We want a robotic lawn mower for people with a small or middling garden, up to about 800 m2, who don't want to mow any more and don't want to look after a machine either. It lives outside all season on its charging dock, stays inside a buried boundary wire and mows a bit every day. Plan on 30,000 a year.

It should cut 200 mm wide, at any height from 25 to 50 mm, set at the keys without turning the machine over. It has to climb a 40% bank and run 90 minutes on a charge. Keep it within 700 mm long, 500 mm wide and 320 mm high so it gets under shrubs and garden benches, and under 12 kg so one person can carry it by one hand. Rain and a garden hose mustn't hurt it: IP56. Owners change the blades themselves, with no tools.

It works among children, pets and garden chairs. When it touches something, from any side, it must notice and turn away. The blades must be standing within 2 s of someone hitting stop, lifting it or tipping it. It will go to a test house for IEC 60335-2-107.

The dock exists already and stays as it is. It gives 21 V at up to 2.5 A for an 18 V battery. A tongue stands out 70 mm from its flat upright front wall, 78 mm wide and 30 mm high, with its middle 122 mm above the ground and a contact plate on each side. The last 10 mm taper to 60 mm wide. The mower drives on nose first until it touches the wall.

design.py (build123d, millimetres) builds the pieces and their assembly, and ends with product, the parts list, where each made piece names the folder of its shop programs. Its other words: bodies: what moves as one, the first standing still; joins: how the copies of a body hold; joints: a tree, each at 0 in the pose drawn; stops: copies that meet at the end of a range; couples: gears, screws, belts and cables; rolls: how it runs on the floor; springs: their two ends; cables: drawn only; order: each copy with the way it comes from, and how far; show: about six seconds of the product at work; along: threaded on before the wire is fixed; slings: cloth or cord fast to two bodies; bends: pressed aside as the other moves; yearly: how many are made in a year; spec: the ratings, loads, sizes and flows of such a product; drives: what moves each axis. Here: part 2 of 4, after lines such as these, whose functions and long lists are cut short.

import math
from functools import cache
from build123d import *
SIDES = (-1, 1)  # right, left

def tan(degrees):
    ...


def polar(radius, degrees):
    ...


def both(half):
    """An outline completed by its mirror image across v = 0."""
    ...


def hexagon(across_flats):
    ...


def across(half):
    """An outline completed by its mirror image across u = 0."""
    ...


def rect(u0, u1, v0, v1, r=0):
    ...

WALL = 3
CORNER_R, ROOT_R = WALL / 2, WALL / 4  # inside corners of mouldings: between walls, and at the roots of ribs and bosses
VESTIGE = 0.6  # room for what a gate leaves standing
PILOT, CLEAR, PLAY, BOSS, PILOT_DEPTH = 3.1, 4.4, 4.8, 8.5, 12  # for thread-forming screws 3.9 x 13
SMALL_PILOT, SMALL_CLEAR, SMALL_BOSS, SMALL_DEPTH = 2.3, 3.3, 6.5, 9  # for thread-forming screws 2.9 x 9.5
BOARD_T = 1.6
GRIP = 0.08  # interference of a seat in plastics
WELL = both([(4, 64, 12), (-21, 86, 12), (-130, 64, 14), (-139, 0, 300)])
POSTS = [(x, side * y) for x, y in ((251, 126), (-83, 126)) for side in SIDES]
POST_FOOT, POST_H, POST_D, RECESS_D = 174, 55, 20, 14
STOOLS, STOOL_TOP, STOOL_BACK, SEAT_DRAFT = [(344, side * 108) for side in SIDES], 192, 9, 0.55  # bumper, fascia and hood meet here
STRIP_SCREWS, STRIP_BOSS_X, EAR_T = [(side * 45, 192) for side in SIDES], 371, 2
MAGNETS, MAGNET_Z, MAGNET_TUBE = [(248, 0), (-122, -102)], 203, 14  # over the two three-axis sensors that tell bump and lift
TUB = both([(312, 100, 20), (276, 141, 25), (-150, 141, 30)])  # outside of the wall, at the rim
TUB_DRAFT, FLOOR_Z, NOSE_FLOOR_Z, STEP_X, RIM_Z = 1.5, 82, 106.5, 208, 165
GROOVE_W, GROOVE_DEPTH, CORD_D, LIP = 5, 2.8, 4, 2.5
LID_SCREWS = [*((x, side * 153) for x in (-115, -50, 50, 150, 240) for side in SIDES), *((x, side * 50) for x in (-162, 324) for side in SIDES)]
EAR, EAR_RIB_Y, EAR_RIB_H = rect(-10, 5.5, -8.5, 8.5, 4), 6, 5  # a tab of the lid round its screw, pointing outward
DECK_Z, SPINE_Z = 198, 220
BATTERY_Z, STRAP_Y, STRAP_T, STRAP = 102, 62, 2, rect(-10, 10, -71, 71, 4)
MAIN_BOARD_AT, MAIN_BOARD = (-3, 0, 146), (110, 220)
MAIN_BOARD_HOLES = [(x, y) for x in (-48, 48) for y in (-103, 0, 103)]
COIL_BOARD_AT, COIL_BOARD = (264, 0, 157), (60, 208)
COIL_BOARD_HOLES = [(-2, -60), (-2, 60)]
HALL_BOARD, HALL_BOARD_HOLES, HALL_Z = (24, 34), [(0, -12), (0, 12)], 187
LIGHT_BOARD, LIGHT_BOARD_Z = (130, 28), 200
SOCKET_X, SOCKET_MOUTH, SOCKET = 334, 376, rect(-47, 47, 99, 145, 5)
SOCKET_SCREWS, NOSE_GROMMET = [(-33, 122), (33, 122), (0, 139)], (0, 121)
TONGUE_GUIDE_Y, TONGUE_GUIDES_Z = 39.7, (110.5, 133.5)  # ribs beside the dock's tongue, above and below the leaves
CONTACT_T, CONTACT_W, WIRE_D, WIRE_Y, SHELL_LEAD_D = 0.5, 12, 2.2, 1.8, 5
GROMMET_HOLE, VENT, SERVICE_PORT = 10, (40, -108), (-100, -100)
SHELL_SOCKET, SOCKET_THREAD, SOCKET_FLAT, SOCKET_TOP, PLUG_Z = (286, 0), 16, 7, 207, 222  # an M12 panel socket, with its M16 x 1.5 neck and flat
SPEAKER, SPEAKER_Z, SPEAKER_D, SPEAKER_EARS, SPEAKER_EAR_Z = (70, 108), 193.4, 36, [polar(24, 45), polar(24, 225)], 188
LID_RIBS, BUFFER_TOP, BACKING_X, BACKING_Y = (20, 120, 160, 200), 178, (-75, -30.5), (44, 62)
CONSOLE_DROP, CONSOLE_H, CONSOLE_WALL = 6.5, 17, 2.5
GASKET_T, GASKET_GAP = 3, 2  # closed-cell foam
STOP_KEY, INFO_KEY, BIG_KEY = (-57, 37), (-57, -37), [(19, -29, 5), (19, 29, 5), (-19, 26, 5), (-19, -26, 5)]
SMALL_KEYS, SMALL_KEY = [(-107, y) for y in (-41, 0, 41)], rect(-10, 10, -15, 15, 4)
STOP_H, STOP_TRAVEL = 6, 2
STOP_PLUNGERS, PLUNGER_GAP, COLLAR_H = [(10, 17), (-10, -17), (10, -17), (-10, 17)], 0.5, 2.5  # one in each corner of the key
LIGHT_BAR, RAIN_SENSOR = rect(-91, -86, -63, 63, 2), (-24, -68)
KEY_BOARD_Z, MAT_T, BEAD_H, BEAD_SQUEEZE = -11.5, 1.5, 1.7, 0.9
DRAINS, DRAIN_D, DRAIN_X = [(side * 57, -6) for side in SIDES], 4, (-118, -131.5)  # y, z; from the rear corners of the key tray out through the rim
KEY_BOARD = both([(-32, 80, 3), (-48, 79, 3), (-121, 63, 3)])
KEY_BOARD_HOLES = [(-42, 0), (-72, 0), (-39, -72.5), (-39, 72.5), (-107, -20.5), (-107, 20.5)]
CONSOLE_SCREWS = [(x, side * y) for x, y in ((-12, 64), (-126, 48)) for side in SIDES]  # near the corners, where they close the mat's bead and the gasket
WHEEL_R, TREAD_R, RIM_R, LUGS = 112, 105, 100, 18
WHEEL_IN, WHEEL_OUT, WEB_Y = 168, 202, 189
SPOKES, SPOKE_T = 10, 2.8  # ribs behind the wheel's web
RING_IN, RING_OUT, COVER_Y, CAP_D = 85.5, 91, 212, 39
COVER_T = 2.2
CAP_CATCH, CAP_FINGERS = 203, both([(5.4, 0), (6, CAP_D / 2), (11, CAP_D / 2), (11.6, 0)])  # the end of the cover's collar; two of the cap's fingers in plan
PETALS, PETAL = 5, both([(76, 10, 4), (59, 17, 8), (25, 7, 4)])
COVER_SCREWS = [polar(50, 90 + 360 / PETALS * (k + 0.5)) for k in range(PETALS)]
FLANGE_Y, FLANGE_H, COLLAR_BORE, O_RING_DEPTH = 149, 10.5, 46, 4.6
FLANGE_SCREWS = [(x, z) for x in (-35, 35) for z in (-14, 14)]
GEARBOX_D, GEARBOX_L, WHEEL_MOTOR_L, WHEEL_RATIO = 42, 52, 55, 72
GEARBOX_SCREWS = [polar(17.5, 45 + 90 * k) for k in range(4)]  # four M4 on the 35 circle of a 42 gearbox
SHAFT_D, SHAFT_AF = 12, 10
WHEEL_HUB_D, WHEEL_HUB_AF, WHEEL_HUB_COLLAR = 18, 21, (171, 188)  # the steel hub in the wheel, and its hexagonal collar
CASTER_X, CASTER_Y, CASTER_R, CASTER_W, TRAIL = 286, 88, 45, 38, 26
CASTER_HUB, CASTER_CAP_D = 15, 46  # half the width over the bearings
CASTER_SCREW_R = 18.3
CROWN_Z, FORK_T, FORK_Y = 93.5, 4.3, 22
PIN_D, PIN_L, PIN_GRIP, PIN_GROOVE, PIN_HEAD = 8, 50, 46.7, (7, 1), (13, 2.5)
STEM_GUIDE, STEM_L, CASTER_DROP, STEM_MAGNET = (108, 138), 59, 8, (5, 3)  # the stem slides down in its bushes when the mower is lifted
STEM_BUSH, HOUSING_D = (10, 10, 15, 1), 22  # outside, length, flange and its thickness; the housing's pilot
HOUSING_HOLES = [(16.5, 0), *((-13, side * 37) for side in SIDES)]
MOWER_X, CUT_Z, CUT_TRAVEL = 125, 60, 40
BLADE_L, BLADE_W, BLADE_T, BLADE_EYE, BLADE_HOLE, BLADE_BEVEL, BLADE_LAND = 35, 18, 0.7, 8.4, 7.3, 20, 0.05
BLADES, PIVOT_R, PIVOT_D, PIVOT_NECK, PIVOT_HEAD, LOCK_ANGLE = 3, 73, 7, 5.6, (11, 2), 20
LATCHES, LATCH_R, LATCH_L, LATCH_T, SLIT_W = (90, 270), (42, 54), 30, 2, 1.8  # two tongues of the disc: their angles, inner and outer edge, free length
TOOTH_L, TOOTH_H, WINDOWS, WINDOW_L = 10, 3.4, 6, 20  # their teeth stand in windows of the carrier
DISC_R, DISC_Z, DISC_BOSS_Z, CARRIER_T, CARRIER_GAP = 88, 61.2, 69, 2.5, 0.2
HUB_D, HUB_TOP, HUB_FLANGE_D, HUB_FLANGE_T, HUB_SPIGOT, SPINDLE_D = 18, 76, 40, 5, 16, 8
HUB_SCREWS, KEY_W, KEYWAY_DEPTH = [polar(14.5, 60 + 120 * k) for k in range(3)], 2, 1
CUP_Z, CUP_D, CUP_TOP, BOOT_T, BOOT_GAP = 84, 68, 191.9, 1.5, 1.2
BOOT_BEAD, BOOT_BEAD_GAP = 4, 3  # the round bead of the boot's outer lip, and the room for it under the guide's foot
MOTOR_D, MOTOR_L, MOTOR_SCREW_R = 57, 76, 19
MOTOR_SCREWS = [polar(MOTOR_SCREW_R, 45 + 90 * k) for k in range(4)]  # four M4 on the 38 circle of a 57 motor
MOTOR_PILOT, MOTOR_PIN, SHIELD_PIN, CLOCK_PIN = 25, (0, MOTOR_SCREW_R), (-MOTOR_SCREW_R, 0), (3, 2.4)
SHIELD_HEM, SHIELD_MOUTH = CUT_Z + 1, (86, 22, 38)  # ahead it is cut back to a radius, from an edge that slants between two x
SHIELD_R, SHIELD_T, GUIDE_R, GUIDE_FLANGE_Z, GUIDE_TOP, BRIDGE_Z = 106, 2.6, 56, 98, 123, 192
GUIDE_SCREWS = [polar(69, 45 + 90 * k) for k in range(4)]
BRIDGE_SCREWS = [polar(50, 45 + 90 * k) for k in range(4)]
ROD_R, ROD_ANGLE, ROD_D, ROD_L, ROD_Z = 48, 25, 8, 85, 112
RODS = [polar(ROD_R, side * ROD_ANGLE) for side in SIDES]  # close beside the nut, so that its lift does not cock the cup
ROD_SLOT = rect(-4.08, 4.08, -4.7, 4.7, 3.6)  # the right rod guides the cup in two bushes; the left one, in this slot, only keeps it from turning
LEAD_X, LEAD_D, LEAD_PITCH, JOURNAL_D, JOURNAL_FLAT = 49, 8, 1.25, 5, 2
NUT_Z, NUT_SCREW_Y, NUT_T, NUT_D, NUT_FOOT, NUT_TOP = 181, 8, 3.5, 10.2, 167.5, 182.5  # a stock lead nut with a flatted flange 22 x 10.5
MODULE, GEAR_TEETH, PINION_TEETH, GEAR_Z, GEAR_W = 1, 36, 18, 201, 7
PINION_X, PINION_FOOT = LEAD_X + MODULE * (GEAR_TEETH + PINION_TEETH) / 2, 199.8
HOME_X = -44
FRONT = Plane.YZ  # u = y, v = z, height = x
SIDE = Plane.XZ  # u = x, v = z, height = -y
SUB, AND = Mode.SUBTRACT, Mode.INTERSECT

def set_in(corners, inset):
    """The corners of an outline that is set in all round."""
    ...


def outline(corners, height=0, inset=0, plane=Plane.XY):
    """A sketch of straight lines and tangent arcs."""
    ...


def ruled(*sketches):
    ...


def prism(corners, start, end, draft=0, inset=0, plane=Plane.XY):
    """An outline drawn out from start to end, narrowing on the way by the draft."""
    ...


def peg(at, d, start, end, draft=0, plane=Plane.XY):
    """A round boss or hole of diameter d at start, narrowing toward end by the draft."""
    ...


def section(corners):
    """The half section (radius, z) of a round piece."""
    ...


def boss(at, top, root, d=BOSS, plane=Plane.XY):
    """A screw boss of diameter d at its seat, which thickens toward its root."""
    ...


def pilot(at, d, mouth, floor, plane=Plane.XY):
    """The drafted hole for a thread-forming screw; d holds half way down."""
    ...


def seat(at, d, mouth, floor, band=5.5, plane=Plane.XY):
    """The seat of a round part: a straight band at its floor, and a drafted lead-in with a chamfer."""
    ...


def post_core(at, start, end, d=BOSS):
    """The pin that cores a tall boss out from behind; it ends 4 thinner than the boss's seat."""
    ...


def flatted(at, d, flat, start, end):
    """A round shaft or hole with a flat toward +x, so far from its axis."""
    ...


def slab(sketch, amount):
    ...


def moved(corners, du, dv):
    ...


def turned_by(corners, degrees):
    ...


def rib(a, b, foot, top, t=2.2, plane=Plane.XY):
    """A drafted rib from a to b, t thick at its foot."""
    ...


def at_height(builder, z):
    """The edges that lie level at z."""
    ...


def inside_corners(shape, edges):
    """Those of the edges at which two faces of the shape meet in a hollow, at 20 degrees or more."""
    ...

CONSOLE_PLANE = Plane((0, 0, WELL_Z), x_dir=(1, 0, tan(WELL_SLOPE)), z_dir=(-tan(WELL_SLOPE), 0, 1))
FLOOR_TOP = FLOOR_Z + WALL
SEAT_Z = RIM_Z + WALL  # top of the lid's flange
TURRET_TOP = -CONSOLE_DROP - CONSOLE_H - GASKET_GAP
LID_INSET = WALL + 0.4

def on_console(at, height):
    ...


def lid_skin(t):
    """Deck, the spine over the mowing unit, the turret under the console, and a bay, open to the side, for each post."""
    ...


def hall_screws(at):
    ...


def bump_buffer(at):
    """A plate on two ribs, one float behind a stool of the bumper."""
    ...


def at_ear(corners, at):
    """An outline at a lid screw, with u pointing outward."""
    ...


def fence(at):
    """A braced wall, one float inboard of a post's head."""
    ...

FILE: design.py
def make_lid():
    hall_bosses = [at for sensor in MAGNETS for at in hall_screws(sensor)]
    board_back = KEY_BOARD_Z - BOARD_T - CONSOLE_DROP
    board_edge = [(*tuple(on_console((x, y), board_back))[:2], r) for x, y, r in KEY_BOARD]
    with BuildPart() as backing:
        add(prism(board_edge, 241, 215, -0.6, 0.5) - prism(board_edge, 241, 215, 0.6, 2.1))
        add(prism(rect(-40, -20, -50, -26), 215, 245, -1), mode=SUB)  # the rain sensor's wires pass here
        add([rib((BACKING_X[0], y), (BACKING_X[1], y), SPINE_Z, 245, 2.6) for y in BACKING_Y])
        add(prism(rect(-300, 100, -200, 200), board_back - 0.1, -200, 0, 0, CONSOLE_PLANE), mode=AND)
    with BuildPart() as lid:
        add(lid_skin(0))
        # a flange for the seal, and a tongue that centres the lid in the tub
        add(prism(rect(-300, 400, -200, 200), RIM_Z, RIM_Z - 5), mode=SUB)
        add(prism(TUB, RIM_Z, SEAT_Z, 0, -GROOVE_W - LIP))
        fillet(lid.edges(Select.NEW).group_by(Axis.Z)[-1], CORNER_R)
        add(prism(TUB, RIM_Z, RIM_Z - 4, 8, LID_INSET + 0.1))
        fillet(inside_corners(lid.part, at_height(lid, RIM_Z)), CORNER_R)
        # ribs that back the key board under its seal and under the stop key
        add(backing.part)
        fillet(lid.edges(Select.NEW), ROOT_R)
        # a tab for each screw, braced against the wall by a rib on each side of the head
        add([prism(at_ear(EAR, at), RIM_Z, SEAT_Z) for at in LID_SCREWS])
        fillet(inside_corners(lid.part, lid.edges(Select.NEW)), CORNER_R)
        add([rib(*at_ear([(-17, side * EAR_RIB_Y), (0.5, side * EAR_RIB_Y)], at), SEAT_Z - 1, SEAT_Z + EAR_RIB_H) for at in LID_SCREWS for side in SIDES])
        fillet(lid.edges(Select.NEW), ROOT_R)
        # the buffers that the bumper strikes
        add([bump_buffer(at) for at in STOOLS])
        add(lid_skin(WALL), mode=SUB)
        add([peg(at, PLAY, RIM_Z, SEAT_Z) for at in LID_SCREWS], mode=SUB)
        add([rib((x, side * 80), (x, side * 135), DECK_Z - 2, DECK_Z - 11) for x in LID_RIBS for side in SIDES])
        fillet(lid.edges(Select.NEW), ROOT_R)
        # blind insert bosses for the shell's posts, and the walls that end the shell's float sideways
        add([peg(at, 12, POST_FOOT - 1, POST_FOOT - 13, 0.6) for at in POSTS])
        fillet(lid.edges(Select.NEW), ROOT_R)
        add([fence(at) for at in POSTS])
        fillet(inside_corners(lid.part, [e for e in at_height(lid, DECK_Z) if e.length > WALL]), ROOT_R)
        add([peg(at, 6, POST_FOOT, POST_FOOT - 6) + peg(at, 6, POST_FOOT - 6, POST_FOOT - 10.5, 0.6) for at in POSTS], mode=SUB)
        # the speaker's seat and grille
        add(peg(SPEAKER, SPEAKER_D + 4.4, DECK_Z - WALL - 3, DECK_Z - 1, -0.6))
        add([boss(at, SPEAKER_EAR_Z, DECK_Z - 1, SMALL_BOSS) for at in moved(SPEAKER_EARS, *SPEAKER)])
        add([pilot(at, SMALL_PILOT, SPEAKER_EAR_Z, SPEAKER_EAR_Z + 8.6) for at in moved(SPEAKER_EARS, *SPEAKER)], mode=SUB)
        add(peg(SPEAKER, SPEAKER_D + 0.4, DECK_Z - WALL, DECK_Z - WALL - 3), mode=SUB)
        add([peg(at, 5, DECK_Z - WALL, DECK_Z) for at in moved([(0, 0), *(polar(9, 60 * k) for k in range(6))], *SPEAKER)], mode=SUB)
        add([boss(at, HALL_Z, DECK_Z - 1, SMALL_BOSS) for at in hall_bosses])
        fillet(lid.edges(Select.NEW), ROOT_R)
        add([pilot(at, SMALL_PILOT, HALL_Z, HALL_Z + SMALL_DEPTH) for at in hall_bosses], mode=SUB)
        add([peg(VENT, GROMMET_HOLE, DECK_Z - WALL, DECK_Z), flatted(SHELL_SOCKET, SOCKET_THREAD + 0.3, SOCKET_FLAT + 0.15, DECK_Z - WALL, DECK_Z)], mode=SUB)
        add([peg(tuple(on_console(at, TURRET_TOP - WALL / 2))[:2], 5, 205, 250) for at in CONSOLE_SCREWS], mode=SUB)
        add(prism(rect(-100, -45, -40, 40, 8), 205, 250), mode=SUB)
    return lid.part


def make_lid_seal():
    with BuildPart() as seal:
        path = outline(TUB, 0, -GROOVE_W / 2).outer_wire()
        sweep(Face(Wire.make_circle(CORD_D / 2, Plane(path @ 0, z_dir=path % 0))), path)
    return seal.part


def make_battery_strap():
    with BuildPart() as strap:
        extrude(outline(STRAP), STRAP_T)
        add([peg((0, side * STRAP_Y), PLAY, 0, STRAP_T) for side in SIDES], mode=SUB)
    return strap.part


def make_charging_socket():
    """The box that takes the dock's tongue."""
    with BuildPart() as socket:
        add(prism(SOCKET, SOCKET_X, SOCKET_MOUTH, -1, -2.5, FRONT))
        add(prism(SOCKET, SOCKET_X + 2.5, SOCKET_MOUTH, -1, 0, FRONT), mode=SUB)
        fillet(socket.edges().group_by(Axis.X)[1], 1.25)
        fillet(socket.edges().group_by(Axis.X)[0], 1.25 + 2.5)
        add([peg(at, CLEAR, SOCKET_X, SOCKET_X + 2.5, 0, FRONT) for at in SOCKET_SCREWS], mode=SUB)
        add(prism(rect(-14, 14, 117, 127, 4), SOCKET_X, SOCKET_X + 2.5, plane=FRONT), mode=SUB)
        # guides on which the taper of the tongue pushes the nose across; their mouth is flared
        add([rib((side * TONGUE_GUIDE_Y, z), (side * 49.2, z), SOCKET_X + 1, SOCKET_MOUTH, 2.5, FRONT) for side in SIDES for z in TONGUE_GUIDES_Z])
        add(prism(both([(SOCKET_MOUTH - 2.5, 38.7), (SOCKET_MOUTH + 1, 43.6)]), 107, 137), mode=SUB)
    return socket.part


CONTACT_FOOT, CONTACT_BEND_R, SOLDER_EYE = (-15, 11.5), 1.2, (-11, 0)
CONTACT_LEGS = [(90, 10), (22, 18), (-44, 8)]  # each bend's angle and the straight after it


def make_charging_contact():
    """A leaf that is screwed down by its foot and bears on the side of the dock's tongue."""
    here, heading, path = Vector(CONTACT_FOOT[1] - CONTACT_BEND_R - CONTACT_T, CONTACT_T / 2), Vector(1, 0), []
    path.append(Edge.make_line((CONTACT_FOOT[0], CONTACT_T / 2), here))
    for angle, straight in CONTACT_LEGS:
        centre = here + Vector(0, 0, math.copysign(CONTACT_BEND_R + CONTACT_T / 2, angle)).cross(heading)
        middle, end = (centre + (here - centre).rotate(Axis.Z, a) for a in (angle / 2, angle))
        heading = heading.rotate(Axis.Z, angle)
        path += [Edge.make_three_point_arc(here, middle, end), Edge.make_line(end, end + heading * straight)]
        here = end + heading * straight
    with BuildPart() as contact:
        sweep(outline(rect(-CONTACT_W / 2, CONTACT_W / 2, 0, CONTACT_T), CONTACT_FOOT[0], 0, FRONT), SIDE * Wire(path))
        add([peg((0, 0), CLEAR, 0, CONTACT_T), peg(SOLDER_EYE, 2, 0, CONTACT_T)], mode=SUB)
    return contact.part


def board(corners, holes, d):
    with BuildPart() as bare:
        extrude(outline(corners), BOARD_T, dir=(0, 0, 1))
        add([peg(at, d, 0, BOARD_T) for at in holes], mode=SUB)
    return bare.part


def centred(size, r=3):
    return rect(-size[0] / 2, size[0] / 2, -size[1] / 2, size[1] / 2, r)


LIGHT_BOARD_HOLES = [(y, z - LIGHT_BOARD_Z) for y, z in STRIP_SCREWS]


def make_main_board():
    return board(centred(MAIN_BOARD), MAIN_BOARD_HOLES, 4.3)


def make_coil_board():
    return board(centred(COIL_BOARD), COIL_BOARD_HOLES, 4.3)


def make_hall_board():
    return board(centred(HALL_BOARD), HALL_BOARD_HOLES, 3.2)


def make_light_board():
    return board(centred(LIGHT_BOARD), LIGHT_BOARD_HOLES, 3.2)


def make_key_board():
    return board(KEY_BOARD, KEY_BOARD_HOLES, 3.2)


# ---------------------------------------------------------------- console; its face is z = 0
MAT_TOP = KEY_BOARD_Z + MAT_T
MAT_SEAT = MAT_TOP - 0.3  # what seals on the mat squeezes it by a fifth
SWITCHES = [INFO_KEY, *SMALL_KEYS]
BEAD_SEAT, BAR_FOOT = MAT_TOP + BEAD_H - BEAD_SQUEEZE, MAT_TOP + 1.5
STOP_SWITCHES = moved(STOP_PLUNGERS, *STOP_KEY)
STOP_FOOT = MAT_TOP + STOP_TRAVEL
GASKET, GASKET_OPENING = set_in(WELL, -3.2), set_in(WELL, 1.4)


def key_outlines():
    return [moved(BIG_KEY, *INFO_KEY), *(moved(SMALL_KEY, *at) for at in SMALL_KEYS)]


def make_console():
    with BuildPart() as console:
        add(prism(WELL, -CONSOLE_WALL, 0, 2, -7))
        add(prism(WELL, -CONSOLE_WALL, -CONSOLE_H, 0.6, -2.2) - prism(WELL, -CONSOLE_WALL, -CONSOLE_H, -0.6, 0.4))
        fillet(inside_corners(console.part, at_height(console, -CONSOLE_WALL)), CONSOLE_WALL / 4)
        add([boss(at, -CONSOLE_H - GASKET_GAP, -1, BOSS - 1) for at in CONSOLE_SCREWS])
        add([pilot(at, PILOT, -CONSOLE_H - GASKET_GAP, -CONSOLE_WALL) for at in CONSOLE_SCREWS], mode=SUB)
        # the board's bosses pass through the key mat, and their shoulders seal on it
        add([boss(at, MAT_SEAT, -1, SMALL_BOSS + 1.3) + peg(at, SMALL_BOSS - 0.9, KEY_BOARD_Z, MAT_SEAT) for at in KEY_BOARD_HOLES])
        # a rib that presses the mat's bead all round, and two ducts that drain the tray within it
        add(prism(KEY_BOARD, -1, BEAD_SEAT, 0.6, 0.2) - prism(KEY_BOARD, -1, BEAD_SEAT, -0.6, 1.9))
        fillet(console.edges(Select.NEW), CONSOLE_WALL / 4)
        add([rib((x, y + math.copysign(2, y)), (x, y + math.copysign(6, y)), -1, BEAD_SEAT + 0.5, 4) for x, y in KEY_BOARD_HOLES[2:4]])
        add([rib((KEY_BOARD[2][0] + 1, y), (DRAIN_X[1], y), -1, BEAD_SEAT + 0.1, DRAIN_D + 3) for y, z in DRAINS])
        add([peg(at, DRAIN_D, DRAIN_X[0], DRAIN_X[1] - 10, -0.6, FRONT) for at in DRAINS], mode=SUB)
        add([pilot(at, SMALL_PILOT, KEY_BOARD_Z, KEY_BOARD_Z + SMALL_DEPTH) for at in KEY_BOARD_HOLES], mode=SUB)
        add([prism(key, -CONSOLE_WALL, 0, 0, -0.3) for key in (*key_outlines(), moved(BIG_KEY, *STOP_KEY))], mode=SUB)
        add(prism(LIGHT_BAR, -CONSOLE_WALL, 0, 0, -0.1), mode=SUB)
        add(peg(RAIN_SENSOR, 12, -1, -7, 0.6))
        add(peg(RAIN_SENSOR, 8.1, 0, -7), mode=SUB)
    return console.part


def make_console_gasket():
    with BuildPart() as gasket:
        extrude(outline(GASKET), GASKET_T, dir=(0, 0, 1))
        extrude(outline(GASKET_OPENING), GASKET_T, dir=(0, 0, 1), mode=SUB)
    return gasket.part


def make_key_mat():
    """One sheet of translucent silicone with a sealing bead, four hollow keys, a dome over each stop switch, whose collar takes the key's overtravel, and a blister over the LEDs."""
    with BuildPart() as mat:
        add(prism(KEY_BOARD, KEY_BOARD_Z, MAT_TOP))
        add(prism(KEY_BOARD, MAT_TOP, MAT_TOP + BEAD_H, 4, 0.2) - prism(KEY_BOARD, MAT_TOP, MAT_TOP + BEAD_H, -4, 1.9))
        for key in key_outlines():
            add(prism(key, 1.5, MAT_TOP, -0.6, 0.1))
            add(prism(key, -0.5, KEY_BOARD_Z, -0.6, 1.7), mode=SUB)
        add([peg(at, 4, KEY_BOARD_Z + 1.8, 0, -1) for at in SWITCHES])
        add([peg(at, 11.4, MAT_TOP, MAT_TOP + 1.3, 20) + peg(at, 4.6, MAT_TOP, MAT_TOP + COLLAR_H, 3) for at in STOP_SWITCHES])
        add([peg(at, 9.4, KEY_BOARD_Z, MAT_TOP + 0.3, 10) for at in STOP_SWITCHES], mode=SUB)
        add([peg(at, 3, MAT_TOP + COLLAR_H, MAT_TOP + 1.3, 3) for at in STOP_SWITCHES], mode=SUB)
        add([peg(at, SMALL_BOSS - 1.2, KEY_BOARD_Z, MAT_TOP) for at in KEY_BOARD_HOLES], mode=SUB)
        add(prism(LIGHT_BAR, MAT_TOP, MAT_TOP + 0.7, 10, -1))
        add(prism(LIGHT_BAR, KEY_BOARD_Z, MAT_TOP - 0.3, 5, 0.3), mode=SUB)
    return mat.part


def make_stop_key():
    """However it tilts, a plunger goes down 1.5 or more, of the 1.05 that its switch needs."""
    with BuildPart() as key:
        add(prism(BIG_KEY, -CONSOLE_WALL, STOP_H, 0.5))
        fillet(key.edges().group_by(Axis.Z)[-1], 2)
        add(prism(BIG_KEY, -CONSOLE_WALL, -CONSOLE_WALL - 1.5, 0, -1.8))
        add(prism(BIG_KEY, -CONSOLE_WALL - 1.5, STOP_FOOT, 0.6))
        add(prism(BIG_KEY, STOP_FOOT, STOP_H - 2, 0.6, 1.9), mode=SUB)
        fillet(key.edges().filter_by_position(Axis.Z, STOP_H - 2.001, STOP_H - 1.999), 1)
        add([rib((x - 2.8, y), (x + 2.8, y), STOP_H - 1, MAT_TOP + COLLAR_H + PLUNGER_GAP, 1.8) for x, y in STOP_PLUNGERS])
        fillet(key.edges(Select.NEW), ROOT_R)
        add(peg((0, 0), 9.6, STOP_H - 1, STOP_H - 7, 1))
        add(peg((0, 0), 6, STOP_H - 7, STOP_H - 2, 1), mode=SUB)
    return key.part


STOP_SPRING = (12, 0.8, STOP_H - 2 - MAT_TOP)  # outside, wire, fitted length


def make_stop_spring():
    with BuildPart() as spring:
        add(peg((0, 0), STOP_SPRING[0], 0, STOP_SPRING[2]))
        add(peg((0, 0), STOP_SPRING[0] - 2 * STOP_SPRING[1], 0, STOP_SPRING[2]), mode=SUB)
    return spring.part


def make_light_bar():
    """Its skirt stands over the blister of the key mat."""
    with BuildPart() as bar:
        add(prism(LIGHT_BAR, -CONSOLE_WALL, 0))
        add(prism(LIGHT_BAR, BAR_FOOT, -CONSOLE_WALL, 1, -2))
        add(prism(LIGHT_BAR, BAR_FOOT, -CONSOLE_WALL - 1.5, 1, -0.3), mode=SUB)
        add(prism(LIGHT_BAR, -CONSOLE_WALL - 1.5, -1.5, 4, 1.6), mode=SUB)
    return bar.part


# ---------------------------------------------------------------- wheel drives; z runs outward along the axle, y up
WHEEL_MID = (WHEEL_IN + WHEEL_OUT) / 2
HUB_END, HUB_SOCKET, HUB_HOLE = WHEEL_IN - 1, hexagon(SHAFT_AF + 0.1), 5.5
WHEEL_HUB_KEY = [(*corner, 3) for corner in hexagon(WHEEL_HUB_AF)]
RIM_SEAT = WHEEL_OUT + 1.5  # the cover's edge lies on the ring's lip here


def make_drive_flange():
    """Carries the gearmotor, the wheel's bearing and its lip seal; its spigot and O-ring close the tub."""
    top, r = FLANGE_Y + FLANGE_H, (28 - GRIP) / 2
    with BuildPart() as flange:
        add(prism(both([(42, 21, 7), (0, 33, 28), (-42, 21, 7)]), FLANGE_Y, FLANGE_Y + WALL))
        revolve(section([(GEARBOX_D / 2 + 0.2, FLANGE_Y), (GEARBOX_D / 2 + 0.3, FLANGE_Y - 7), (COLLAR_BORE / 2 - 0.6, FLANGE_Y - 7), (COLLAR_BORE / 2 - 0.2, FLANGE_Y - 6),
            (COLLAR_BORE / 2 - 0.15, FLANGE_Y)]), Axis.Z)
        add(peg((0, 0), 33, top, FLANGE_Y + 1, -1))
        add(peg((0, 0), 26.6, top + 6, top, -1))
        add([boss(at, top, FLANGE_Y + 1, 8) for at in GEARBOX_SCREWS])
        # seats of a 6001 bearing and a 12 x 22 x 5 seal
        revolve(section([(0, FLANGE_Y), (14.4, FLANGE_Y), (r + 0.03, FLANGE_Y + 0.4), (r, FLANGE_Y + 2), (r, FLANGE_Y + 8), (9.5, FLANGE_Y + 8), (9.5, top), (11, top),
            (11, top + 5.6), (11.4, top + 6), (0, top + 6)]), Axis.Z, mode=SUB)
        add([peg(at, CLEAR, FLANGE_Y, top, -0.6) for at in GEARBOX_SCREWS], mode=SUB)
        add([peg(at, PLAY, FLANGE_Y, FLANGE_Y + WALL) for at in FLANGE_SCREWS], mode=SUB)
    return flange.part


def from_middle(*heights):
    """Wheel, hub and tyre are moulded into one another, and have z = 0 in the wheel's middle plane."""
    return [height - WHEEL_MID for height in heights]


def wheel_hub_blank():
    with BuildPart() as blank:
        add(peg((0, 0), WHEEL_HUB_D, *from_middle(HUB_END, WEB_Y + WALL)))
        add(prism(WHEEL_HUB_KEY, *from_middle(*WHEEL_HUB_COLLAR)))
    return blank.part


def make_wheel_hub():
    """Sintered, and moulded into the wheel: a parallel socket for the gearbox's hexagon, and a floor that the screw clamps on the shaft's end."""
    mouth, floor = from_middle(HUB_END, WEB_Y)
    with BuildPart() as hub:
        add(wheel_hub_blank())
        add([prism(HUB_SOCKET, mouth, floor), peg((0, 0), HUB_HOLE, floor, floor + WALL)], mode=SUB)
    return hub.part


@cache
def make_wheel():
    hub, inner, back, web, outer = from_middle(HUB_END, WHEEL_IN, WEB_Y, WEB_Y + WALL, WHEEL_OUT)
    nave, spoke_edge, pitch = WHEEL_HUB_AF / 2 + 2.7, inner + 6, 360 / SPOKES
    relief = [(RING_OUT + 0.3, outer), (RING_OUT + 0.1, outer - VESTIGE, 0.5), (RING_IN + 2.2, outer - VESTIGE, 0.5), (RING_IN + 2, outer)]  # for the ring's gate, at any angle
    with BuildPart() as pocket:
        revolve(section([(nave + 0.1, spoke_edge), (nave + 0.3, back, 2), (81.5, back, 5), (85, outer - WALL, 2), (RIM_R - 3.4, outer - WALL, 2), (RIM_R - 2.9, spoke_edge)]), Axis.Z)
        add(prism([(0, 0), polar(2 * RIM_R, 0), polar(2 * RIM_R, pitch)], outer, inner, -0.6, SPOKE_T / 2), mode=AND)
        fillet([e for e in pocket.edges(Select.NEW) if e.center().Z > spoke_edge + 0.1], CORNER_R)
    with BuildPart() as wheel:
        revolve(section([(0, hub), (nave, hub), (nave + 0.1, spoke_edge), (RIM_R - 2.9, spoke_edge), (RIM_R - 2.8, inner), (RIM_R + 0.4, inner), (RIM_R, outer), *relief,
            (82.8, outer, 2), (79.4, web, 2), (0, web)]), Axis.Z)
        add([pocket.part.rotate(Axis.Z, pitch * k) for k in range(SPOKES)], mode=SUB)
        add(wheel_hub_blank(), mode=SUB)
        add([peg(at, CLEAR, back, web) for at in COVER_SCREWS], mode=SUB)
    return wheel.part


def make_tyre():
    """Moulded over the wheel's rim; two staggered rows of lugs."""
    lug, (inner, outer) = both([(WHEEL_R, 1.3, 0.8), (TREAD_R - 3, 4.2, 0)]), from_middle(WHEEL_IN, WHEEL_OUT)
    with BuildPart() as tyre:
        revolve(section([(RIM_R + 0.4, inner), (TREAD_R - 2, inner), (TREAD_R - 2, inner + 2), (TREAD_R - 0.3, inner + 2), (TREAD_R, 0), (TREAD_R - 0.3, outer - 2),
            (TREAD_R - 2, outer - 2), (TREAD_R - 2, outer), (RIM_R, outer)]), Axis.Z)
        add([prism(turned_by(lug, 360 / LUGS * (k + row / 2)), 0, end, 0.6) for row, end in enumerate((outer, inner)) for k in range(LUGS)])
    return tyre.part


def make_wheel_ring():
    with BuildPart() as ring:
        revolve(section([(RING_IN - 2.5, WHEEL_OUT), (RING_OUT, WHEEL_OUT), (RING_OUT - 1, WHEEL_OUT + 3.4, 2.2), (RING_IN + 0.1, WHEEL_OUT + 3.6, 0.8), (RING_IN, RIM_SEAT),
            (RING_IN - 2.5, RIM_SEAT)]), Axis.Z)
    return ring.part


@cache
def cover_skin(t):
    """The wheel cover's cone with its five petals."""
    cone = lambda down: Solid.revolve(section([(0, WEB_Y), (RING_IN + 5, WEB_Y), (RING_IN + 5, WHEEL_OUT + 2.7 - down), (26, COVER_Y - 1.5 - down, 20), (0, COVER_Y - 1.5 - down)]),
        360, Axis.Z)
    petal = prism(PETAL, -4 - t, 4, -30, 2.3 - t * 0.55, Plane((0, 0, COVER_Y + 1.2), x_dir=(1, 0, -tan(6)), z_dir=(tan(6), 0, 1)))
    petal = petal.fillet(COVER_T / 2 + t, petal.faces().sort_by(Axis.Z)[0].edges())
    with BuildPart() as skin:
        add(cone(t))
        add([petal.rotate(Axis.Z, 90 + 360 / PETALS * k) for k in range(PETALS)], mode=SUB)
        if t:
            fillet(skin.edges(Select.NEW), COVER_T / 2)
    return skin.part

def make_wheel_cover():
    ledge_z = COVER_Y - 2
    with BuildPart() as cover:
        add(cover_skin(0))
        add(peg((0, 0), 2 * RING_IN - 0.6, WEB_Y, COVER_Y, 0.6), mode=AND)
        add(cover_skin(COVER_T), mode=SUB)
        add(peg((0, 0), 180, WEB_Y, RIM_SEAT) - peg((0, 0), 160, WEB_Y, RIM_SEAT), mode=SUB)
        revolve(section([(CAP_D / 2 - 2, CAP_CATCH), (CAP_D / 2 - 0.4, CAP_CATCH), (CAP_D / 2 - 0.3, ledge_z - 2, ROOT_R), (23, ledge_z - 2), (23, COVER_Y - 2.5), (25, COVER_Y - 2.5),
            (23.5, COVER_Y), (CAP_D / 2 - 2, COVER_Y)]), Axis.Z)
        add([peg((0, 0), CAP_D + 0.4, ledge_z, COVER_Y), seat((0, 0), CAP_D - 4, ledge_z, CAP_CATCH, 1)], mode=SUB)
        add([boss(at, WEB_Y + WALL, COVER_Y - 5.2, BOSS - 1) for at in COVER_SCREWS])
        fillet(cover.edges(Select.NEW), ROOT_R)
        add([pilot(at, PILOT, WEB_Y + WALL, WEB_Y + WALL + 13) for at in COVER_SCREWS], mode=SUB)
    return cover.part


def make_hub_cap():
    """Snaps behind the cover's collar by the barbs on four fingers."""
    r, catch = CAP_D / 2 - 2.1, CAP_CATCH - 0.1
    with BuildPart() as cap:
        revolve(section([(r, COVER_Y - 2), (r, catch), (r + 0.5, catch - 0.3), (r + 0.5, catch - 0.7), (r - 0.3, catch - 3), (r - 1.2, catch - 3), (r - 1.4, COVER_Y - 2)]), Axis.Z)
        add(Part() + [prism(turned_by(CAP_FINGERS, a), COVER_Y - 2, catch - 4, 1) for a in (0, 180)], mode=AND)
        revolve(section([(0, COVER_Y), (CAP_D / 2, COVER_Y, 0.6), (CAP_D / 2, COVER_Y - 2), (0, COVER_Y - 2)]), Axis.Z)
        add(prism(rect(-2.5, 2.5, -CAP_D / 2 - 1, -CAP_D / 2 + 1.7), COVER_Y - 2, COVER_Y), mode=SUB)
        add(peg((0, 0), 1.5, catch - 3, COVER_Y - 2, -1.5))  # a stalk takes the gate, clear of the cover
    return cap.part


# ---------------------------------------------------------------- casters; the swivel axis is z, the wheel trails toward -x
FORK_OUT = PIN_GRIP - CASTER_HUB - 0.1
CROWN, SEAT_608 = (-18, 12), (22 - GRIP) / 2
CAP_FLAT = CASTER_CAP_D / 2 + 0.2 - VESTIGE
STEM_GRIP = STEM_GUIDE[1] + CASTER_DROP - CROWN_Z


def make_caster_housing():
    """Three screws hold its flange, and its ribs bear in the tub's pocket."""
    outside, length, _, flange = STEM_BUSH
    foot, low, high = NOSE_FLOOR_Z - WALL, STEM_GUIDE[0] + flange, STEM_GUIDE[1] - flange
    with BuildPart() as housing:
        add([rib(polar(HOUSING_D, a), polar(-HOUSING_D, a), NOSE_FLOOR_Z, high - 2, 2.6) for a in (0, 90)])
        add([peg((0, 0), HOUSING_D + 2, NOSE_FLOOR_Z, low + WALL), peg((0, 0), outside + 5.4, high, low, -0.6)])
        add(peg((0, 0), HOUSING_D, NOSE_FLOOR_Z, high, 0.6), mode=AND)
        add(prism(both([(26, 0, 14), (-8, 44, 6), (-20, 44, 6)]), NOSE_FLOOR_Z, foot, 1))
        # seats of two flanged bushes
        add([peg((0, 0), 17.2, foot, low, 1), peg((0, 0), outside - 0.5, low, high, 1)], mode=SUB)
        add([seat((0, 0), outside - GRIP, mouth, mouth + way * (length - flange), 4) for mouth, way in ((low, 1), (high, -1))], mode=SUB)
        add([peg(at, PLAY, foot, NOSE_FLOOR_Z) for at in HOUSING_HOLES], mode=SUB)
    return housing.part


def make_caster_fork():
    """One arm, on the left of the wheel."""
    top, eye = CROWN_Z + FORK_T, (-TRAIL, CASTER_R)
    arm = [(CROWN[1], top), (CROWN[0], top), (CROWN[0], CROWN_Z - 8, 10), (-TRAIL - 14, CASTER_R - 1, 9), (-TRAIL, CASTER_R - 15, 9), (CROWN[1], CROWN_Z - 18, 20)]
    across_wheel = Plane((0, 0, 0), x_dir=(1, 0, 0), z_dir=(0, -1, 0))
    with BuildPart() as fork:
        add(prism(arm, -FORK_Y, -FORK_OUT, 0.6, 0, across_wheel))
        add(prism(arm, -FORK_Y - 4, -FORK_OUT - 1, -0.6, 3.2, across_wheel), mode=SUB)
        add(prism(rect(*CROWN, CROWN_Z - 0.15, top), -FORK_Y, 11, 0.6, 0, across_wheel))
        add(peg(eye, 15, -FORK_OUT, -FORK_Y - 1, -0.6, across_wheel))
        add(peg(eye, 15, -FORK_Y, -CASTER_HUB - 1.5, 0.6, across_wheel))
        add(peg(eye, 11.8, -CASTER_HUB - 1.5, -CASTER_HUB, 0, across_wheel))
        add(peg((0, 0), 16, top - 1, STEM_GUIDE[0] - 1.5, 1))
        add(peg((0, 0), 11.8, top, STEM_GUIDE[0]))
        add(seat((0, 0), PIN_D - 0.04, STEM_GUIDE[0], CROWN_Z - 0.1), mode=SUB)
        add([seat(eye, PIN_D - 0.04, -mouth, -FORK_Y, 2.7, across_wheel) for mouth in (FORK_OUT, CASTER_HUB)], mode=SUB)
    return fork.part


def clip_pin(grip, length):
    """Knurled under the head, grooved for a DIN 6799 clip of size 7."""
    r, (head, high), (neck, wide) = PIN_D / 2, PIN_HEAD, PIN_GROOVE
    return section([(0, -high), (head / 2, -high, 0.8), (head / 2, 0), (r, 0), (r, grip), (neck / 2, grip), (neck / 2, grip + wide), (r, grip + wide), (r, length - 0.6),
        (r - 0.6, length), (0, length)])


def make_caster_pin():
    with BuildPart() as pin:
        revolve(clip_pin(PIN_GRIP, PIN_L), Axis.Z)
    return pin.part


def make_caster_stem():
    """Its tip carries the magnet of a wheel-drop sensor."""
    with BuildPart() as stem:
        revolve(clip_pin(STEM_GRIP, STEM_L), Axis.Z)
        add(peg((0, 0), STEM_MAGNET[0] + 0.1, STEM_L, STEM_L - STEM_MAGNET[1]), mode=SUB)
    return stem.part


def caster_screws(start):
    return [polar(CASTER_SCREW_R, start + 180 * k) for k in range(2)]


def make_caster_half():
    """Two of these, one turned over, make a wheel; z = 0 is the joint between them."""
    half, recess = CASTER_W / 2, CASTER_CAP_D / 2 + 0.2
    with BuildPart() as wheel:
        revolve(section([(CASTER_R, 0), (CASTER_R - 1.6, half, 12), (recess, half), (recess - 0.45, CASTER_HUB + 2.5), (recess - 0.45, CASTER_HUB + 2), (recess, CASTER_HUB + 1.5),
            (recess, CASTER_HUB), (11.4, CASTER_HUB), (SEAT_608 + 0.04, CASTER_HUB - 1), (SEAT_608, CASTER_HUB - 4), (SEAT_608, CASTER_HUB - 7), (9.6, CASTER_HUB - 7), (9.7, 0),
            (13.4, 0), (13.6, CASTER_HUB - 2.5), (recess + 2.4, CASTER_HUB - 2.5), (recess + 2.6, half - WALL), (CASTER_R - 4.4, half - WALL, 9), (CASTER_R - WALL, 0)]), Axis.Z)
        add([boss(at, 0, CASTER_HUB - 1, SMALL_BOSS) for at in caster_screws(90)])
        add([pilot(at, SMALL_PILOT, 0, SMALL_DEPTH + 2.5) for at in caster_screws(90)], mode=SUB)
        add([boss(at, 0, CASTER_HUB - 1, 10.4) for at in caster_screws(0)])
        add([peg(at, 6.4, 2.5, CASTER_HUB, -0.6) for at in caster_screws(0)] + [peg(at, SMALL_CLEAR, 0, 2.5) for at in caster_screws(0)], mode=SUB)
    return wheel.part


def make_caster_cap():
    """Snaps behind the bead in the wheel's recess."""
    half, r = CASTER_W / 2, CASTER_CAP_D / 2
    with BuildPart() as cap:
        revolve(section([(0, half + 1.6), (12, half + 1.6, 50), (r - 0.4, half - 0.2, 1), (r - 0.35, CASTER_HUB + 1.9), (r + 0.1, CASTER_HUB + 1.4), (r + 0.1, CASTER_HUB + 1),
            (r - 0.5, CASTER_HUB), (r - 1.4, CASTER_HUB), (r - 1.5, half - 1.5), (12, half + 0.1, 48), (0, half + 0.1)]), Axis.Z)
        # a flat on the bead takes the gate
        add(prism(rect(CAP_FLAT, r + 1, -r, r), CASTER_HUB, half), mode=SUB)
    return cap.part


# ---------------------------------------------------------------- mowing unit; the spindle is the z axis
SHIELD_TOP = CUP_Z - BOOT_GAP
BOOT_BEAD_R, BOOT_BEAD_Z = GUIDE_R + 1.9, FLOOR_TOP + BOOT_BEAD_GAP / 2
MOTOR_Z = CUP_Z + WALL
CARRIER_TOP = CUT_Z - CARRIER_GAP
PIVOTS = [polar(PIVOT_R, 360 / BLADES * k) for k in range(BLADES)]
NUT_SCREWS = [(LEAD_X, side * NUT_SCREW_Y) for side in SIDES]
HEIGHT_MOTOR_SCREWS = [(PINION_X, side * 8.5) for side in SIDES]
BUSH_FOOT, BUSH_L = GUIDE_TOP + CUT_TRAVEL + 0.1, 6
HOME_SEAT = BRIDGE_Z + 10


def make_guide():
    """A drum over the boot; it carries the guide rods, the lead screw's foot bearing and the bridge."""
    foot, flange, deck = FLOOR_TOP + BOOT_BEAD_GAP, GUIDE_FLANGE_Z, GUIDE_TOP - WALL
    with BuildPart() as guide:
        revolve(section([(GUIDE_R + 0.6, foot), (GUIDE_R + 3.2, foot), (GUIDE_R + 3.4, flange), (GUIDE_R + 8, flange), (GUIDE_R + 8, flange + WALL),
            (GUIDE_R + 3.3, flange + WALL, 1), (GUIDE_R + 3, GUIDE_TOP, 1), (CUP_D / 2 + 3, GUIDE_TOP), (CUP_D / 2 + 3, deck), (GUIDE_R, deck, 1)]), Axis.Z)
        add([prism(turned_by(rect(GUIDE_R + 5, 75, -6, 6, 3), 45 + 90 * k), flange, flange + WALL) for k in range(4)])
        add([peg(at, PLAY, flange, flange + WALL) for at in GUIDE_SCREWS], mode=SUB)
        add([boss(at, BRIDGE_Z, deck + 1) for at in BRIDGE_SCREWS])
        add([pilot(at, PILOT, BRIDGE_Z, BRIDGE_Z - PILOT_DEPTH) for at in BRIDGE_SCREWS], mode=SUB)
        add([post_core(at, deck, BRIDGE_Z - PILOT_DEPTH - 2) for at in BRIDGE_SCREWS], mode=SUB)
        add([peg(at, 13, ROD_Z - 2.5, deck + 1, -0.6) for at in RODS])
        add([seat(at, ROD_D - GRIP, GUIDE_TOP, ROD_Z, ROD_D) for at in RODS], mode=SUB)
        # seat of a 625 bearing, open below for the anvil that backs its inner ring
        add(peg((LEAD_X, 0), 19.6, GUIDE_TOP - 8.5, deck + 1, -0.6))
        add([seat((LEAD_X, 0), 16 - GRIP, GUIDE_TOP, GUIDE_TOP - 5, 4.4), peg((LEAD_X, 0), 12, GUIDE_TOP - 5, GUIDE_TOP - 8.5, -1)], mode=SUB)
    return guide.part


def make_bridge():
    top = BRIDGE_Z + WALL
    plan = both([(PINION_X + 16, 17, 10), (46, 46, 10), (0, 63, 25), (-46, 46, 10), (-62, 22, 10)])
    hall = moved(HALL_BOARD_HOLES, HOME_X, 0)
    with BuildPart() as bridge:
        add(prism(plan, BRIDGE_Z, top + 4, 1))
        add(prism(plan, top, top + 5, -1, 2.4), mode=SUB)
        add([boss(at, ROD_Z + ROD_L + 3, top - 1, 13) for at in RODS])
        add([seat(at, ROD_D + 0.1, BRIDGE_Z, ROD_Z + ROD_L + 0.5, 4.9) for at in RODS], mode=SUB)
        # seat of a 625 bearing
        add(peg((LEAD_X, 0), 21, BRIDGE_Z + 7.5, top - 1, -0.6))
        add([seat((LEAD_X, 0), 16 - GRIP, BRIDGE_Z, BRIDGE_Z + 5, 4.4), peg((LEAD_X, 0), 11, BRIDGE_Z, BRIDGE_Z + 8)], mode=SUB)
        add([boss(at, HOME_SEAT, top - 1, SMALL_BOSS) for at in hall])
        add([pilot(at, SMALL_PILOT, HOME_SEAT, HOME_SEAT - 8.6) for at in hall], mode=SUB)
        add([peg(at, PLAY, BRIDGE_Z, top) for at in BRIDGE_SCREWS], mode=SUB)
        add([peg(at, 3.4, BRIDGE_Z, top) for at in HEIGHT_MOTOR_SCREWS], mode=SUB)
        add([peg((PINION_X, 0), 7.2, BRIDGE_Z, top), peg((0, 0), 58, BRIDGE_Z, top)], mode=SUB)
    return bridge.part


def make_motor_cup():
    under_flange = CUP_TOP - WALL
    r, spread = CUP_D / 2, (CUP_TOP - CUP_Z) * tan(0.6)
    with BuildPart() as cup:
        add(peg((0, 0), 80, under_flange, CUP_TOP))
        add([prism(turned_by(rect(0, ROD_R + 9, -9, 9, 8), side * ROD_ANGLE), under_flange, CUP_TOP) for side in SIDES])
        add([prism(rect(HOME_X - 7, 0, -8, 8, 6), under_flange, CUP_TOP), prism(rect(0, LEAD_X + 9, -14, 14, 6), under_flange, CUP_TOP)])
        add(peg((0, 0), CUP_D, CUP_Z, CUP_TOP, -0.6))
        add(peg((0, 0), CUP_D - 2 * WALL, MOTOR_Z, CUP_TOP, -0.6), mode=SUB)
        fillet(inside_corners(cup.part, at_height(cup, MOTOR_Z) + at_height(cup, under_flange)), CORNER_R)
        add([boss(at, BUSH_FOOT, CUP_TOP - 1, 15) for at in RODS])
        add([rib(polar(r + spread - 1.5, side * ROD_ANGLE), polar(ROD_R - 6, side * ROD_ANGLE), CUP_TOP - 1, BUSH_FOOT + 2, 2.6) for side in SIDES])
        add([rib((r + spread - 2.5, y), (x - 2, y), CUP_TOP - 1, NUT_Z + 1) for x, y in NUT_SCREWS])
        add(peg(RODS[0], ROD_D + 0.8, BUSH_FOOT + BUSH_L, CUP_TOP - BUSH_L, -0.6), mode=SUB)
        add([seat(RODS[0], ROD_D + 2 - GRIP, mouth, floor) for mouth, floor in ((BUSH_FOOT, BUSH_FOOT + BUSH_L), (CUP_TOP, CUP_TOP - BUSH_L))], mode=SUB)
        slot = moved(ROD_SLOT, *RODS[1])
        add([prism(slot, BUSH_FOOT + 0.6, BUSH_FOOT, -45), prism(slot, BUSH_FOOT, BUSH_FOOT + BUSH_L), prism(slot, BUSH_FOOT + BUSH_L, CUP_TOP, -0.6, -0.4)], mode=SUB)
        add([boss(at, NUT_Z, CUP_TOP - 1, SMALL_BOSS) for at in NUT_SCREWS])
        add([pilot(at, SMALL_PILOT, NUT_Z, NUT_Z + SMALL_DEPTH) for at in NUT_SCREWS], mode=SUB)
        add(peg((LEAD_X, 0), NUT_D + 0.4, CUP_TOP, NUT_Z, -0.6), mode=SUB)
        add(peg((HOME_X, 0), 10, CUP_TOP - 5, CUP_TOP - 1, -0.6))
        add(peg((HOME_X, 0), 6.1, CUP_TOP, CUP_TOP - 3), mode=SUB)
        # a pad under the floor seats on the shield, inside the boot's lip
        add(peg((0, 0), 50, CUP_Z, SHIELD_TOP))
        # one bore centres the motor from above and the shield, with its seal, from below; a pin clocks each, and four ribs lead the motor in
        add([peg((0, 0), MOTOR_PILOT + 0.06, SHIELD_TOP, MOTOR_Z), peg((0, 0), MOTOR_PILOT + 1, MOTOR_Z, MOTOR_Z - 0.5, 45)], mode=SUB)
        add(peg(MOTOR_PIN, CLOCK_PIN[0], MOTOR_Z, MOTOR_Z + CLOCK_PIN[1], 5))
        add(peg(SHIELD_PIN, CLOCK_PIN[0] + 0.3, SHIELD_TOP, SHIELD_TOP + CLOCK_PIN[1] + 0.3), mode=SUB)
        add([ruled(*(outline(turned_by(rect(inner, r - 1, -half, half), 45 + 90 * k), z) for inner, half, z in ((MOTOR_D / 2 + 0.2, 1.2, MOTOR_Z - 1), (r - 2, 0.7, MOTOR_Z + 40))))
            for k in range(4)])
        add([peg(at, CLEAR, SHIELD_TOP, MOTOR_Z) for at in MOTOR_SCREWS], mode=SUB)
    return cup.part


def make_boot():
    """A rolling boot of 50 Shore A between the tub's floor and the motor cup; a cuff centres it in the floor's opening, and a round bead seals on the floor."""
    inner, outer, top, t = CUP_D / 2 + 0.8, GUIDE_R - 1.6, FLOOR_TOP + 22, BOOT_T
    low, cuff, web = SHIELD_TOP, FLOOR_Z + 0.5, BOOT_BEAD_Z - BOOT_T / 2
    with BuildPart() as boot:
        revolve(section([(26, low), (inner + t, low, 2), (inner + t + 0.6, top - t, 7), (outer - t - 0.6, top - t, 7), (outer - t + 0.1, cuff), (outer - 0.2, cuff), (outer + 0.5, web),
            (BOOT_BEAD_R, web), (BOOT_BEAD_R, web + t), (outer, web + t, 0.5), (outer - 0.6, top, 7 + t), (inner + 0.6, top, 7 + t), (inner, low + t, 0.5), (26, low + t)]), Axis.Z)
        with Locations((0, 0, BOOT_BEAD_Z)):
            Torus(BOOT_BEAD_R, BOOT_BEAD / 2)
    return boot.part


SHIELD_INSIDE = [(SHIELD_R - 2.4, SHIELD_HEM), (SHIELD_R - 2.6, CUT_Z + 5, 5.4), (91, SHIELD_TOP - 7.6, 9.4), (45.4, SHIELD_TOP - 6.6, 6), (37.4, SHIELD_TOP - SHIELD_T, 2)]


def make_shield():
    """Its skirt ends above the blades, and is open ahead over the whole cut, so that the grass meets them upright."""
    top, (mouth_r, mouth_high, mouth_low) = SHIELD_TOP, SHIELD_MOUTH
    r, spigot = MOTOR_PILOT / 2, top + 1.8
    with BuildPart() as shield:
        # a spigot round the seat of a 10 x 18 x 4 seal
        revolve(section([(7, top - 4), (9, top - 4), (9, top + 0.6), (9.5, spigot), (r - 0.5, spigot), (r, spigot - 0.5), (r, top), (38, top, 4), (46, top - 4, 4), (92, top - 5, 12),
            (SHIELD_R, CUT_Z + 6, 8), (SHIELD_R + 0.2, SHIELD_HEM), *SHIELD_INSIDE, (11.5, top - SHIELD_T), (11.4, top - 5.8), (7, top - 5.8)]), Axis.Z)
        add(prism([(mouth_high, top), (mouth_low, SHIELD_HEM - 1), (200, SHIELD_HEM - 1), (200, top)], -200, 200, plane=SIDE) - peg((0, 0), 2 * mouth_r, SHIELD_HEM - 2, top + 1, 3), mode=SUB)
        add([peg(at, CLEAR, top - 3, top) for at in MOTOR_SCREWS], mode=SUB)
        add(peg(SHIELD_PIN, CLOCK_PIN[0], top, top + CLOCK_PIN[1], 5))
        # a dimple clears the cup's gate scar, so that the boot's lip is squeezed evenly
        add(peg((MOTOR_SCREW_R, 0), 7, top, top - 0.7, 30), mode=SUB)
    return shield.part


def make_disc_hub():
    """Keyed to the spindle by a 2 x 2 key (DIN 6885)."""
    face = DISC_Z + WALL
    with BuildPart() as hub:
        revolve(section([(SPINDLE_D / 2, DISC_Z), (HUB_SPIGOT / 2 - 0.4, DISC_Z), (HUB_SPIGOT / 2, DISC_Z + 0.4), (HUB_SPIGOT / 2, face), (HUB_FLANGE_D / 2, face),
            (HUB_FLANGE_D / 2, face + HUB_FLANGE_T), (HUB_D / 2, face + HUB_FLANGE_T), (HUB_D / 2, HUB_TOP), (SPINDLE_D / 2, HUB_TOP)]), Axis.Z)
        add(prism(rect(0, SPINDLE_D / 2 + KEYWAY_DEPTH, -KEY_W / 2, KEY_W / 2), DISC_Z, HUB_TOP), mode=SUB)
        add([peg(at, 4, face, face + HUB_FLANGE_T) for at in HUB_SCREWS], mode=SUB)
    return hub.part


def make_blade_disc():
    """The square teeth of two tongues latch the carrier; a blow only draws them deeper. Both are pushed up at once to turn it free."""
    top, (inner, outer), tip = DISC_Z + WALL, LATCH_R, TOOTH_L / 2
    root = -tip - LATCH_L
    with BuildPart() as disc:
        revolve(section([(HUB_SPIGOT / 2 + 0.1, DISC_Z), (DISC_R, DISC_Z), (DISC_R - 0.1, top + 3), (DISC_R - 2.4, top + 3), (DISC_R - 2.5, top, 1), (HUB_SPIGOT / 2 + 0.1, top)]),
            Axis.Z)
        add([boss(at, DISC_BOSS_Z, top - 1, 14) for at in PIVOTS])
        add([rib(polar(24, 45 + 60 * k), polar(DISC_R - 1.5, 45 + 60 * k), top - 1, top + 2.5) for k in range(6)])
        add([rib(polar(PIVOT_R + 6, 120 * k), polar(DISC_R - 1.5, 120 * k), top - 1, top + 2.5) for k in range(BLADES)])
        for angle in LATCHES:
            tongue = turned_by(rect(inner, outer, root - 1, tip), angle)
            add(prism(turned_by(rect(inner - SLIT_W, outer + SLIT_W, root, tip + SLIT_W, 0.8), angle), DISC_Z, top), mode=SUB)
            add(prism(tongue, DISC_Z, DISC_Z + LATCH_T))
            add(prism(turned_by(rect(inner, outer, -tip, tip), angle), DISC_Z, DISC_Z - TOOTH_H, 0.6))
            add(prism(turned_by(rect(inner + 2, outer - 2, 2 - tip, tip - 2, 1), angle), DISC_Z + LATCH_T, DISC_Z - TOOTH_H + 2, 1), mode=SUB)
        add([seat(at, PIVOT_D - 0.04, DISC_BOSS_Z, DISC_Z) for at in PIVOTS], mode=SUB)
        add([peg(at, CLEAR, DISC_Z, top) for at in HUB_SCREWS], mode=SUB)
    return disc.part


NECK_FOOT, NECK_TOP = CARRIER_TOP - CARRIER_T, CUT_Z - 0.1
PIVOT_TIP = NECK_FOOT - 2


def make_blade_pin():
    """Knurled into the disc; the blade swings on it, and the carrier locks into its neck."""
    r, neck, (head, high) = PIVOT_D / 2, PIVOT_NECK / 2, PIVOT_HEAD
    with BuildPart() as pin:
        revolve(section([(0, PIVOT_TIP), (r - 0.5, PIVOT_TIP), (r, PIVOT_TIP + 0.5), (r, NECK_FOOT), (neck, NECK_FOOT), (neck, NECK_TOP), (r, NECK_TOP), (r, DISC_BOSS_Z),
            (head / 2, DISC_BOSS_Z), (head / 2, DISC_BOSS_Z + high, 0.6), (0, DISC_BOSS_Z + high)]), Axis.Z)
    return pin.part


def make_blade():
    """Both long edges are ground, as the disc reverses."""
    run = (BLADE_T - BLADE_LAND) / tan(BLADE_BEVEL)
    with BuildPart() as blade:
        add(prism(across([(BLADE_W / 2, 0), (BLADE_W / 2, BLADE_LAND), (BLADE_W / 2 - run, BLADE_T)]), -BLADE_EYE, BLADE_L - BLADE_EYE, plane=FRONT))
        add(peg((0, 0), BLADE_HOLE, 0, BLADE_T), mode=SUB)
    return blade.part


def arc_slot(radius, start, end, width, z0, z1):
    with BuildSketch(Plane.XY.offset(z0)) as slot:
        SlotArc(Edge.make_three_point_arc(*(polar(radius, a) for a in (start, (start + end) / 2, end))), width)
    return slab(slot.sketch.face(), z1 - z0)


def make_blade_carrier():
    """A flat twist-lock plate: its keyholes go over the pins and turn into their necks, until the disc's teeth drop into two of the windows, by which fingers turn it."""
    edge = TOOTH_L / 2 + 0.05
    window = rect(LATCH_R[0] - 2, LATCH_R[1] + 2, edge - WINDOW_L, edge, 1.5)
    with BuildPart() as carrier:
        revolve(section([(26, NECK_FOOT), (DISC_R - 3, NECK_FOOT), (DISC_R - 3, CARRIER_TOP), (26, CARRIER_TOP)]), Axis.Z)
        for a in range(0, 360, 360 // BLADES):
            add(arc_slot(PIVOT_R, a - 0.3, a + LOCK_ANGLE, PIVOT_NECK + 0.3, NECK_FOOT, CARRIER_TOP), mode=SUB)
            add(peg(polar(PIVOT_R, a + LOCK_ANGLE), PIVOT_D + 0.8, NECK_FOOT, CARRIER_TOP), mode=SUB)
        add([prism(turned_by(window, LATCHES[0] + 360 / WINDOWS * k), NECK_FOOT, CARRIER_TOP) for k in range(WINDOWS)], mode=SUB)
    return carrier.part


CLIP_Z, CLIP_GROOVE, CLIP_W = GEAR_Z + GEAR_W + 0.1, 4, 0.8
LEAD_FOOT, LEAD_TOP = GUIDE_TOP - 5, CLIP_Z + 2.5


def make_lead_screw():
    """M8, self-locking, between two 625 bearings; a flat drives it, and a DIN 6799 clip of size 4 keeps its gear."""
    r, j, neck = LEAD_D / 2, JOURNAL_D / 2, CLIP_GROOVE / 2
    with BuildPart() as screw:
        revolve(section([(0, LEAD_FOOT), (j - 0.4, LEAD_FOOT), (j, LEAD_FOOT + 0.4), (j, GUIDE_TOP), (r - 0.5, GUIDE_TOP), (r, GUIDE_TOP + 0.5), (r, BRIDGE_Z - 0.7),
            (r - 0.5, BRIDGE_Z - 0.2), (j, BRIDGE_Z - 0.2), (j, CLIP_Z), (neck, CLIP_Z), (neck, CLIP_Z + CLIP_W), (j, CLIP_Z + CLIP_W), (j, LEAD_TOP - 0.4), (j - 0.4, LEAD_TOP),
            (0, LEAD_TOP)]), Axis.Z)
        add(prism(rect(JOURNAL_FLAT, 5, -5, 5), GEAR_Z, LEAD_TOP), mode=SUB)
    return screw.part


def gear_sketch(teeth, z):
    """Involute teeth of 20 degrees, thinned by 0.08 for backlash."""
    pitch = MODULE * teeth / 2
    base, tip, root = pitch * math.cos(math.radians(20)), pitch + MODULE, pitch - 1.25 * MODULE
    involute = lambda r: math.degrees(math.tan(a := math.acos(min(base / r, 1))) - a)
    half = lambda r: math.degrees((math.pi * MODULE / 2 - 0.08) / (2 * pitch)) + involute(pitch) - involute(r)
    spot = lambda r, a: (*polar(r, a), z)
    radii, edges = (max(base, root), (max(base, root) + tip) / 2 - 0.15, tip), []
    for k in range(teeth):
        a = 360 / teeth * k
        rising, falling = [spot(r, a - half(r)) for r in radii], [spot(r, a + half(r)) for r in reversed(radii)]
        gap = [falling[-1], *([spot(root, a + half(root)), spot(root, a + 360 / teeth - half(root))] if base > root else []), spot(radii[0], a + 360 / teeth - half(radii[0]))]
        edges += [Edge.make_three_point_arc(*rising), Edge.make_line(rising[-1], falling[0]), Edge.make_three_point_arc(*falling), *map(Edge.make_line, gap, gap[1:])]
    return Face(Wire(edges))


def make_screw_gear():
    with BuildPart() as gear:
        add(slab(gear_sketch(GEAR_TEETH, GEAR_Z), GEAR_W))
        revolve(section([(5, GEAR_Z + GEAR_W), (5.2, GEAR_Z + WALL), (14.3, GEAR_Z + WALL), (14.5, GEAR_Z + GEAR_W)]), Axis.Z, mode=SUB)
        add(flatted((0, 0), JOURNAL_D + 0.06, JOURNAL_FLAT + 0.03, GEAR_Z, GEAR_Z + GEAR_W), mode=SUB)
    return gear.part


def make_pinion():
    """Its flange reaches under the screw gear, which keeps it on its shaft."""
    top, web = GEAR_Z + GEAR_W, PINION_FOOT + WALL
    with BuildPart() as pinion:
        add(peg((0, 0), MODULE * (PINION_TEETH + 3), PINION_FOOT, PINION_FOOT + 0.9, 2))
        add(slab(gear_sketch(PINION_TEETH, PINION_FOOT), top - PINION_FOOT).rotate(Axis.Z, 180 / PINION_TEETH))
        revolve(section([(4, top), (4.1, web), (5.7, web), (5.8, top)]), Axis.Z, mode=SUB)
        add(flatted((0, 0), 3.96, 1.48, PINION_FOOT, top), mode=SUB)
    return pinion.part


# ---------------------------------------------------------------- bought parts
def round_part(corners):
    with BuildPart() as part:
        revolve(section(corners), Axis.Z)
    return part.part


def sleeve(bore, outside, z0, z1):
    return round_part([(bore / 2, z0), (outside / 2, z0), (outside / 2, z1), (bore / 2, z1)])


def make_tapping_screw(d, length):
    head, high = 0.95 * d, 0.83 * d
    with BuildPart() as screw:
        revolve(section([(0, -length), (0.1 * d, -length), (d / 2, 0.8 * d - length), (d / 2, 0), (head, 0), (head, 0.58 * high), (0.66 * head, high), (0, high)]), Axis.Z)
        add([prism(turned_by(rect(-d / 2, d / 2, -d / 10, d / 10), a), high / 2, high) for a in (0, 90)], mode=SUB)
    return screw.part


def make_button_screw(d, length):
    head, high = 0.95 * d, 0.55 * d
    with BuildPart() as screw:
        revolve(section([(0, -length), (0.38 * d, -length), (d / 2, 0.12 * d - length), (d / 2, 0), (head, 0), (head, 0.15 * high), (0.8 * head, 0.55 * high), (0.4 * head, high),
            (0, high)]), Axis.Z)
        add(prism(hexagon(0.6 * d), 0.4 * high, high), mode=SUB)
    return screw.part
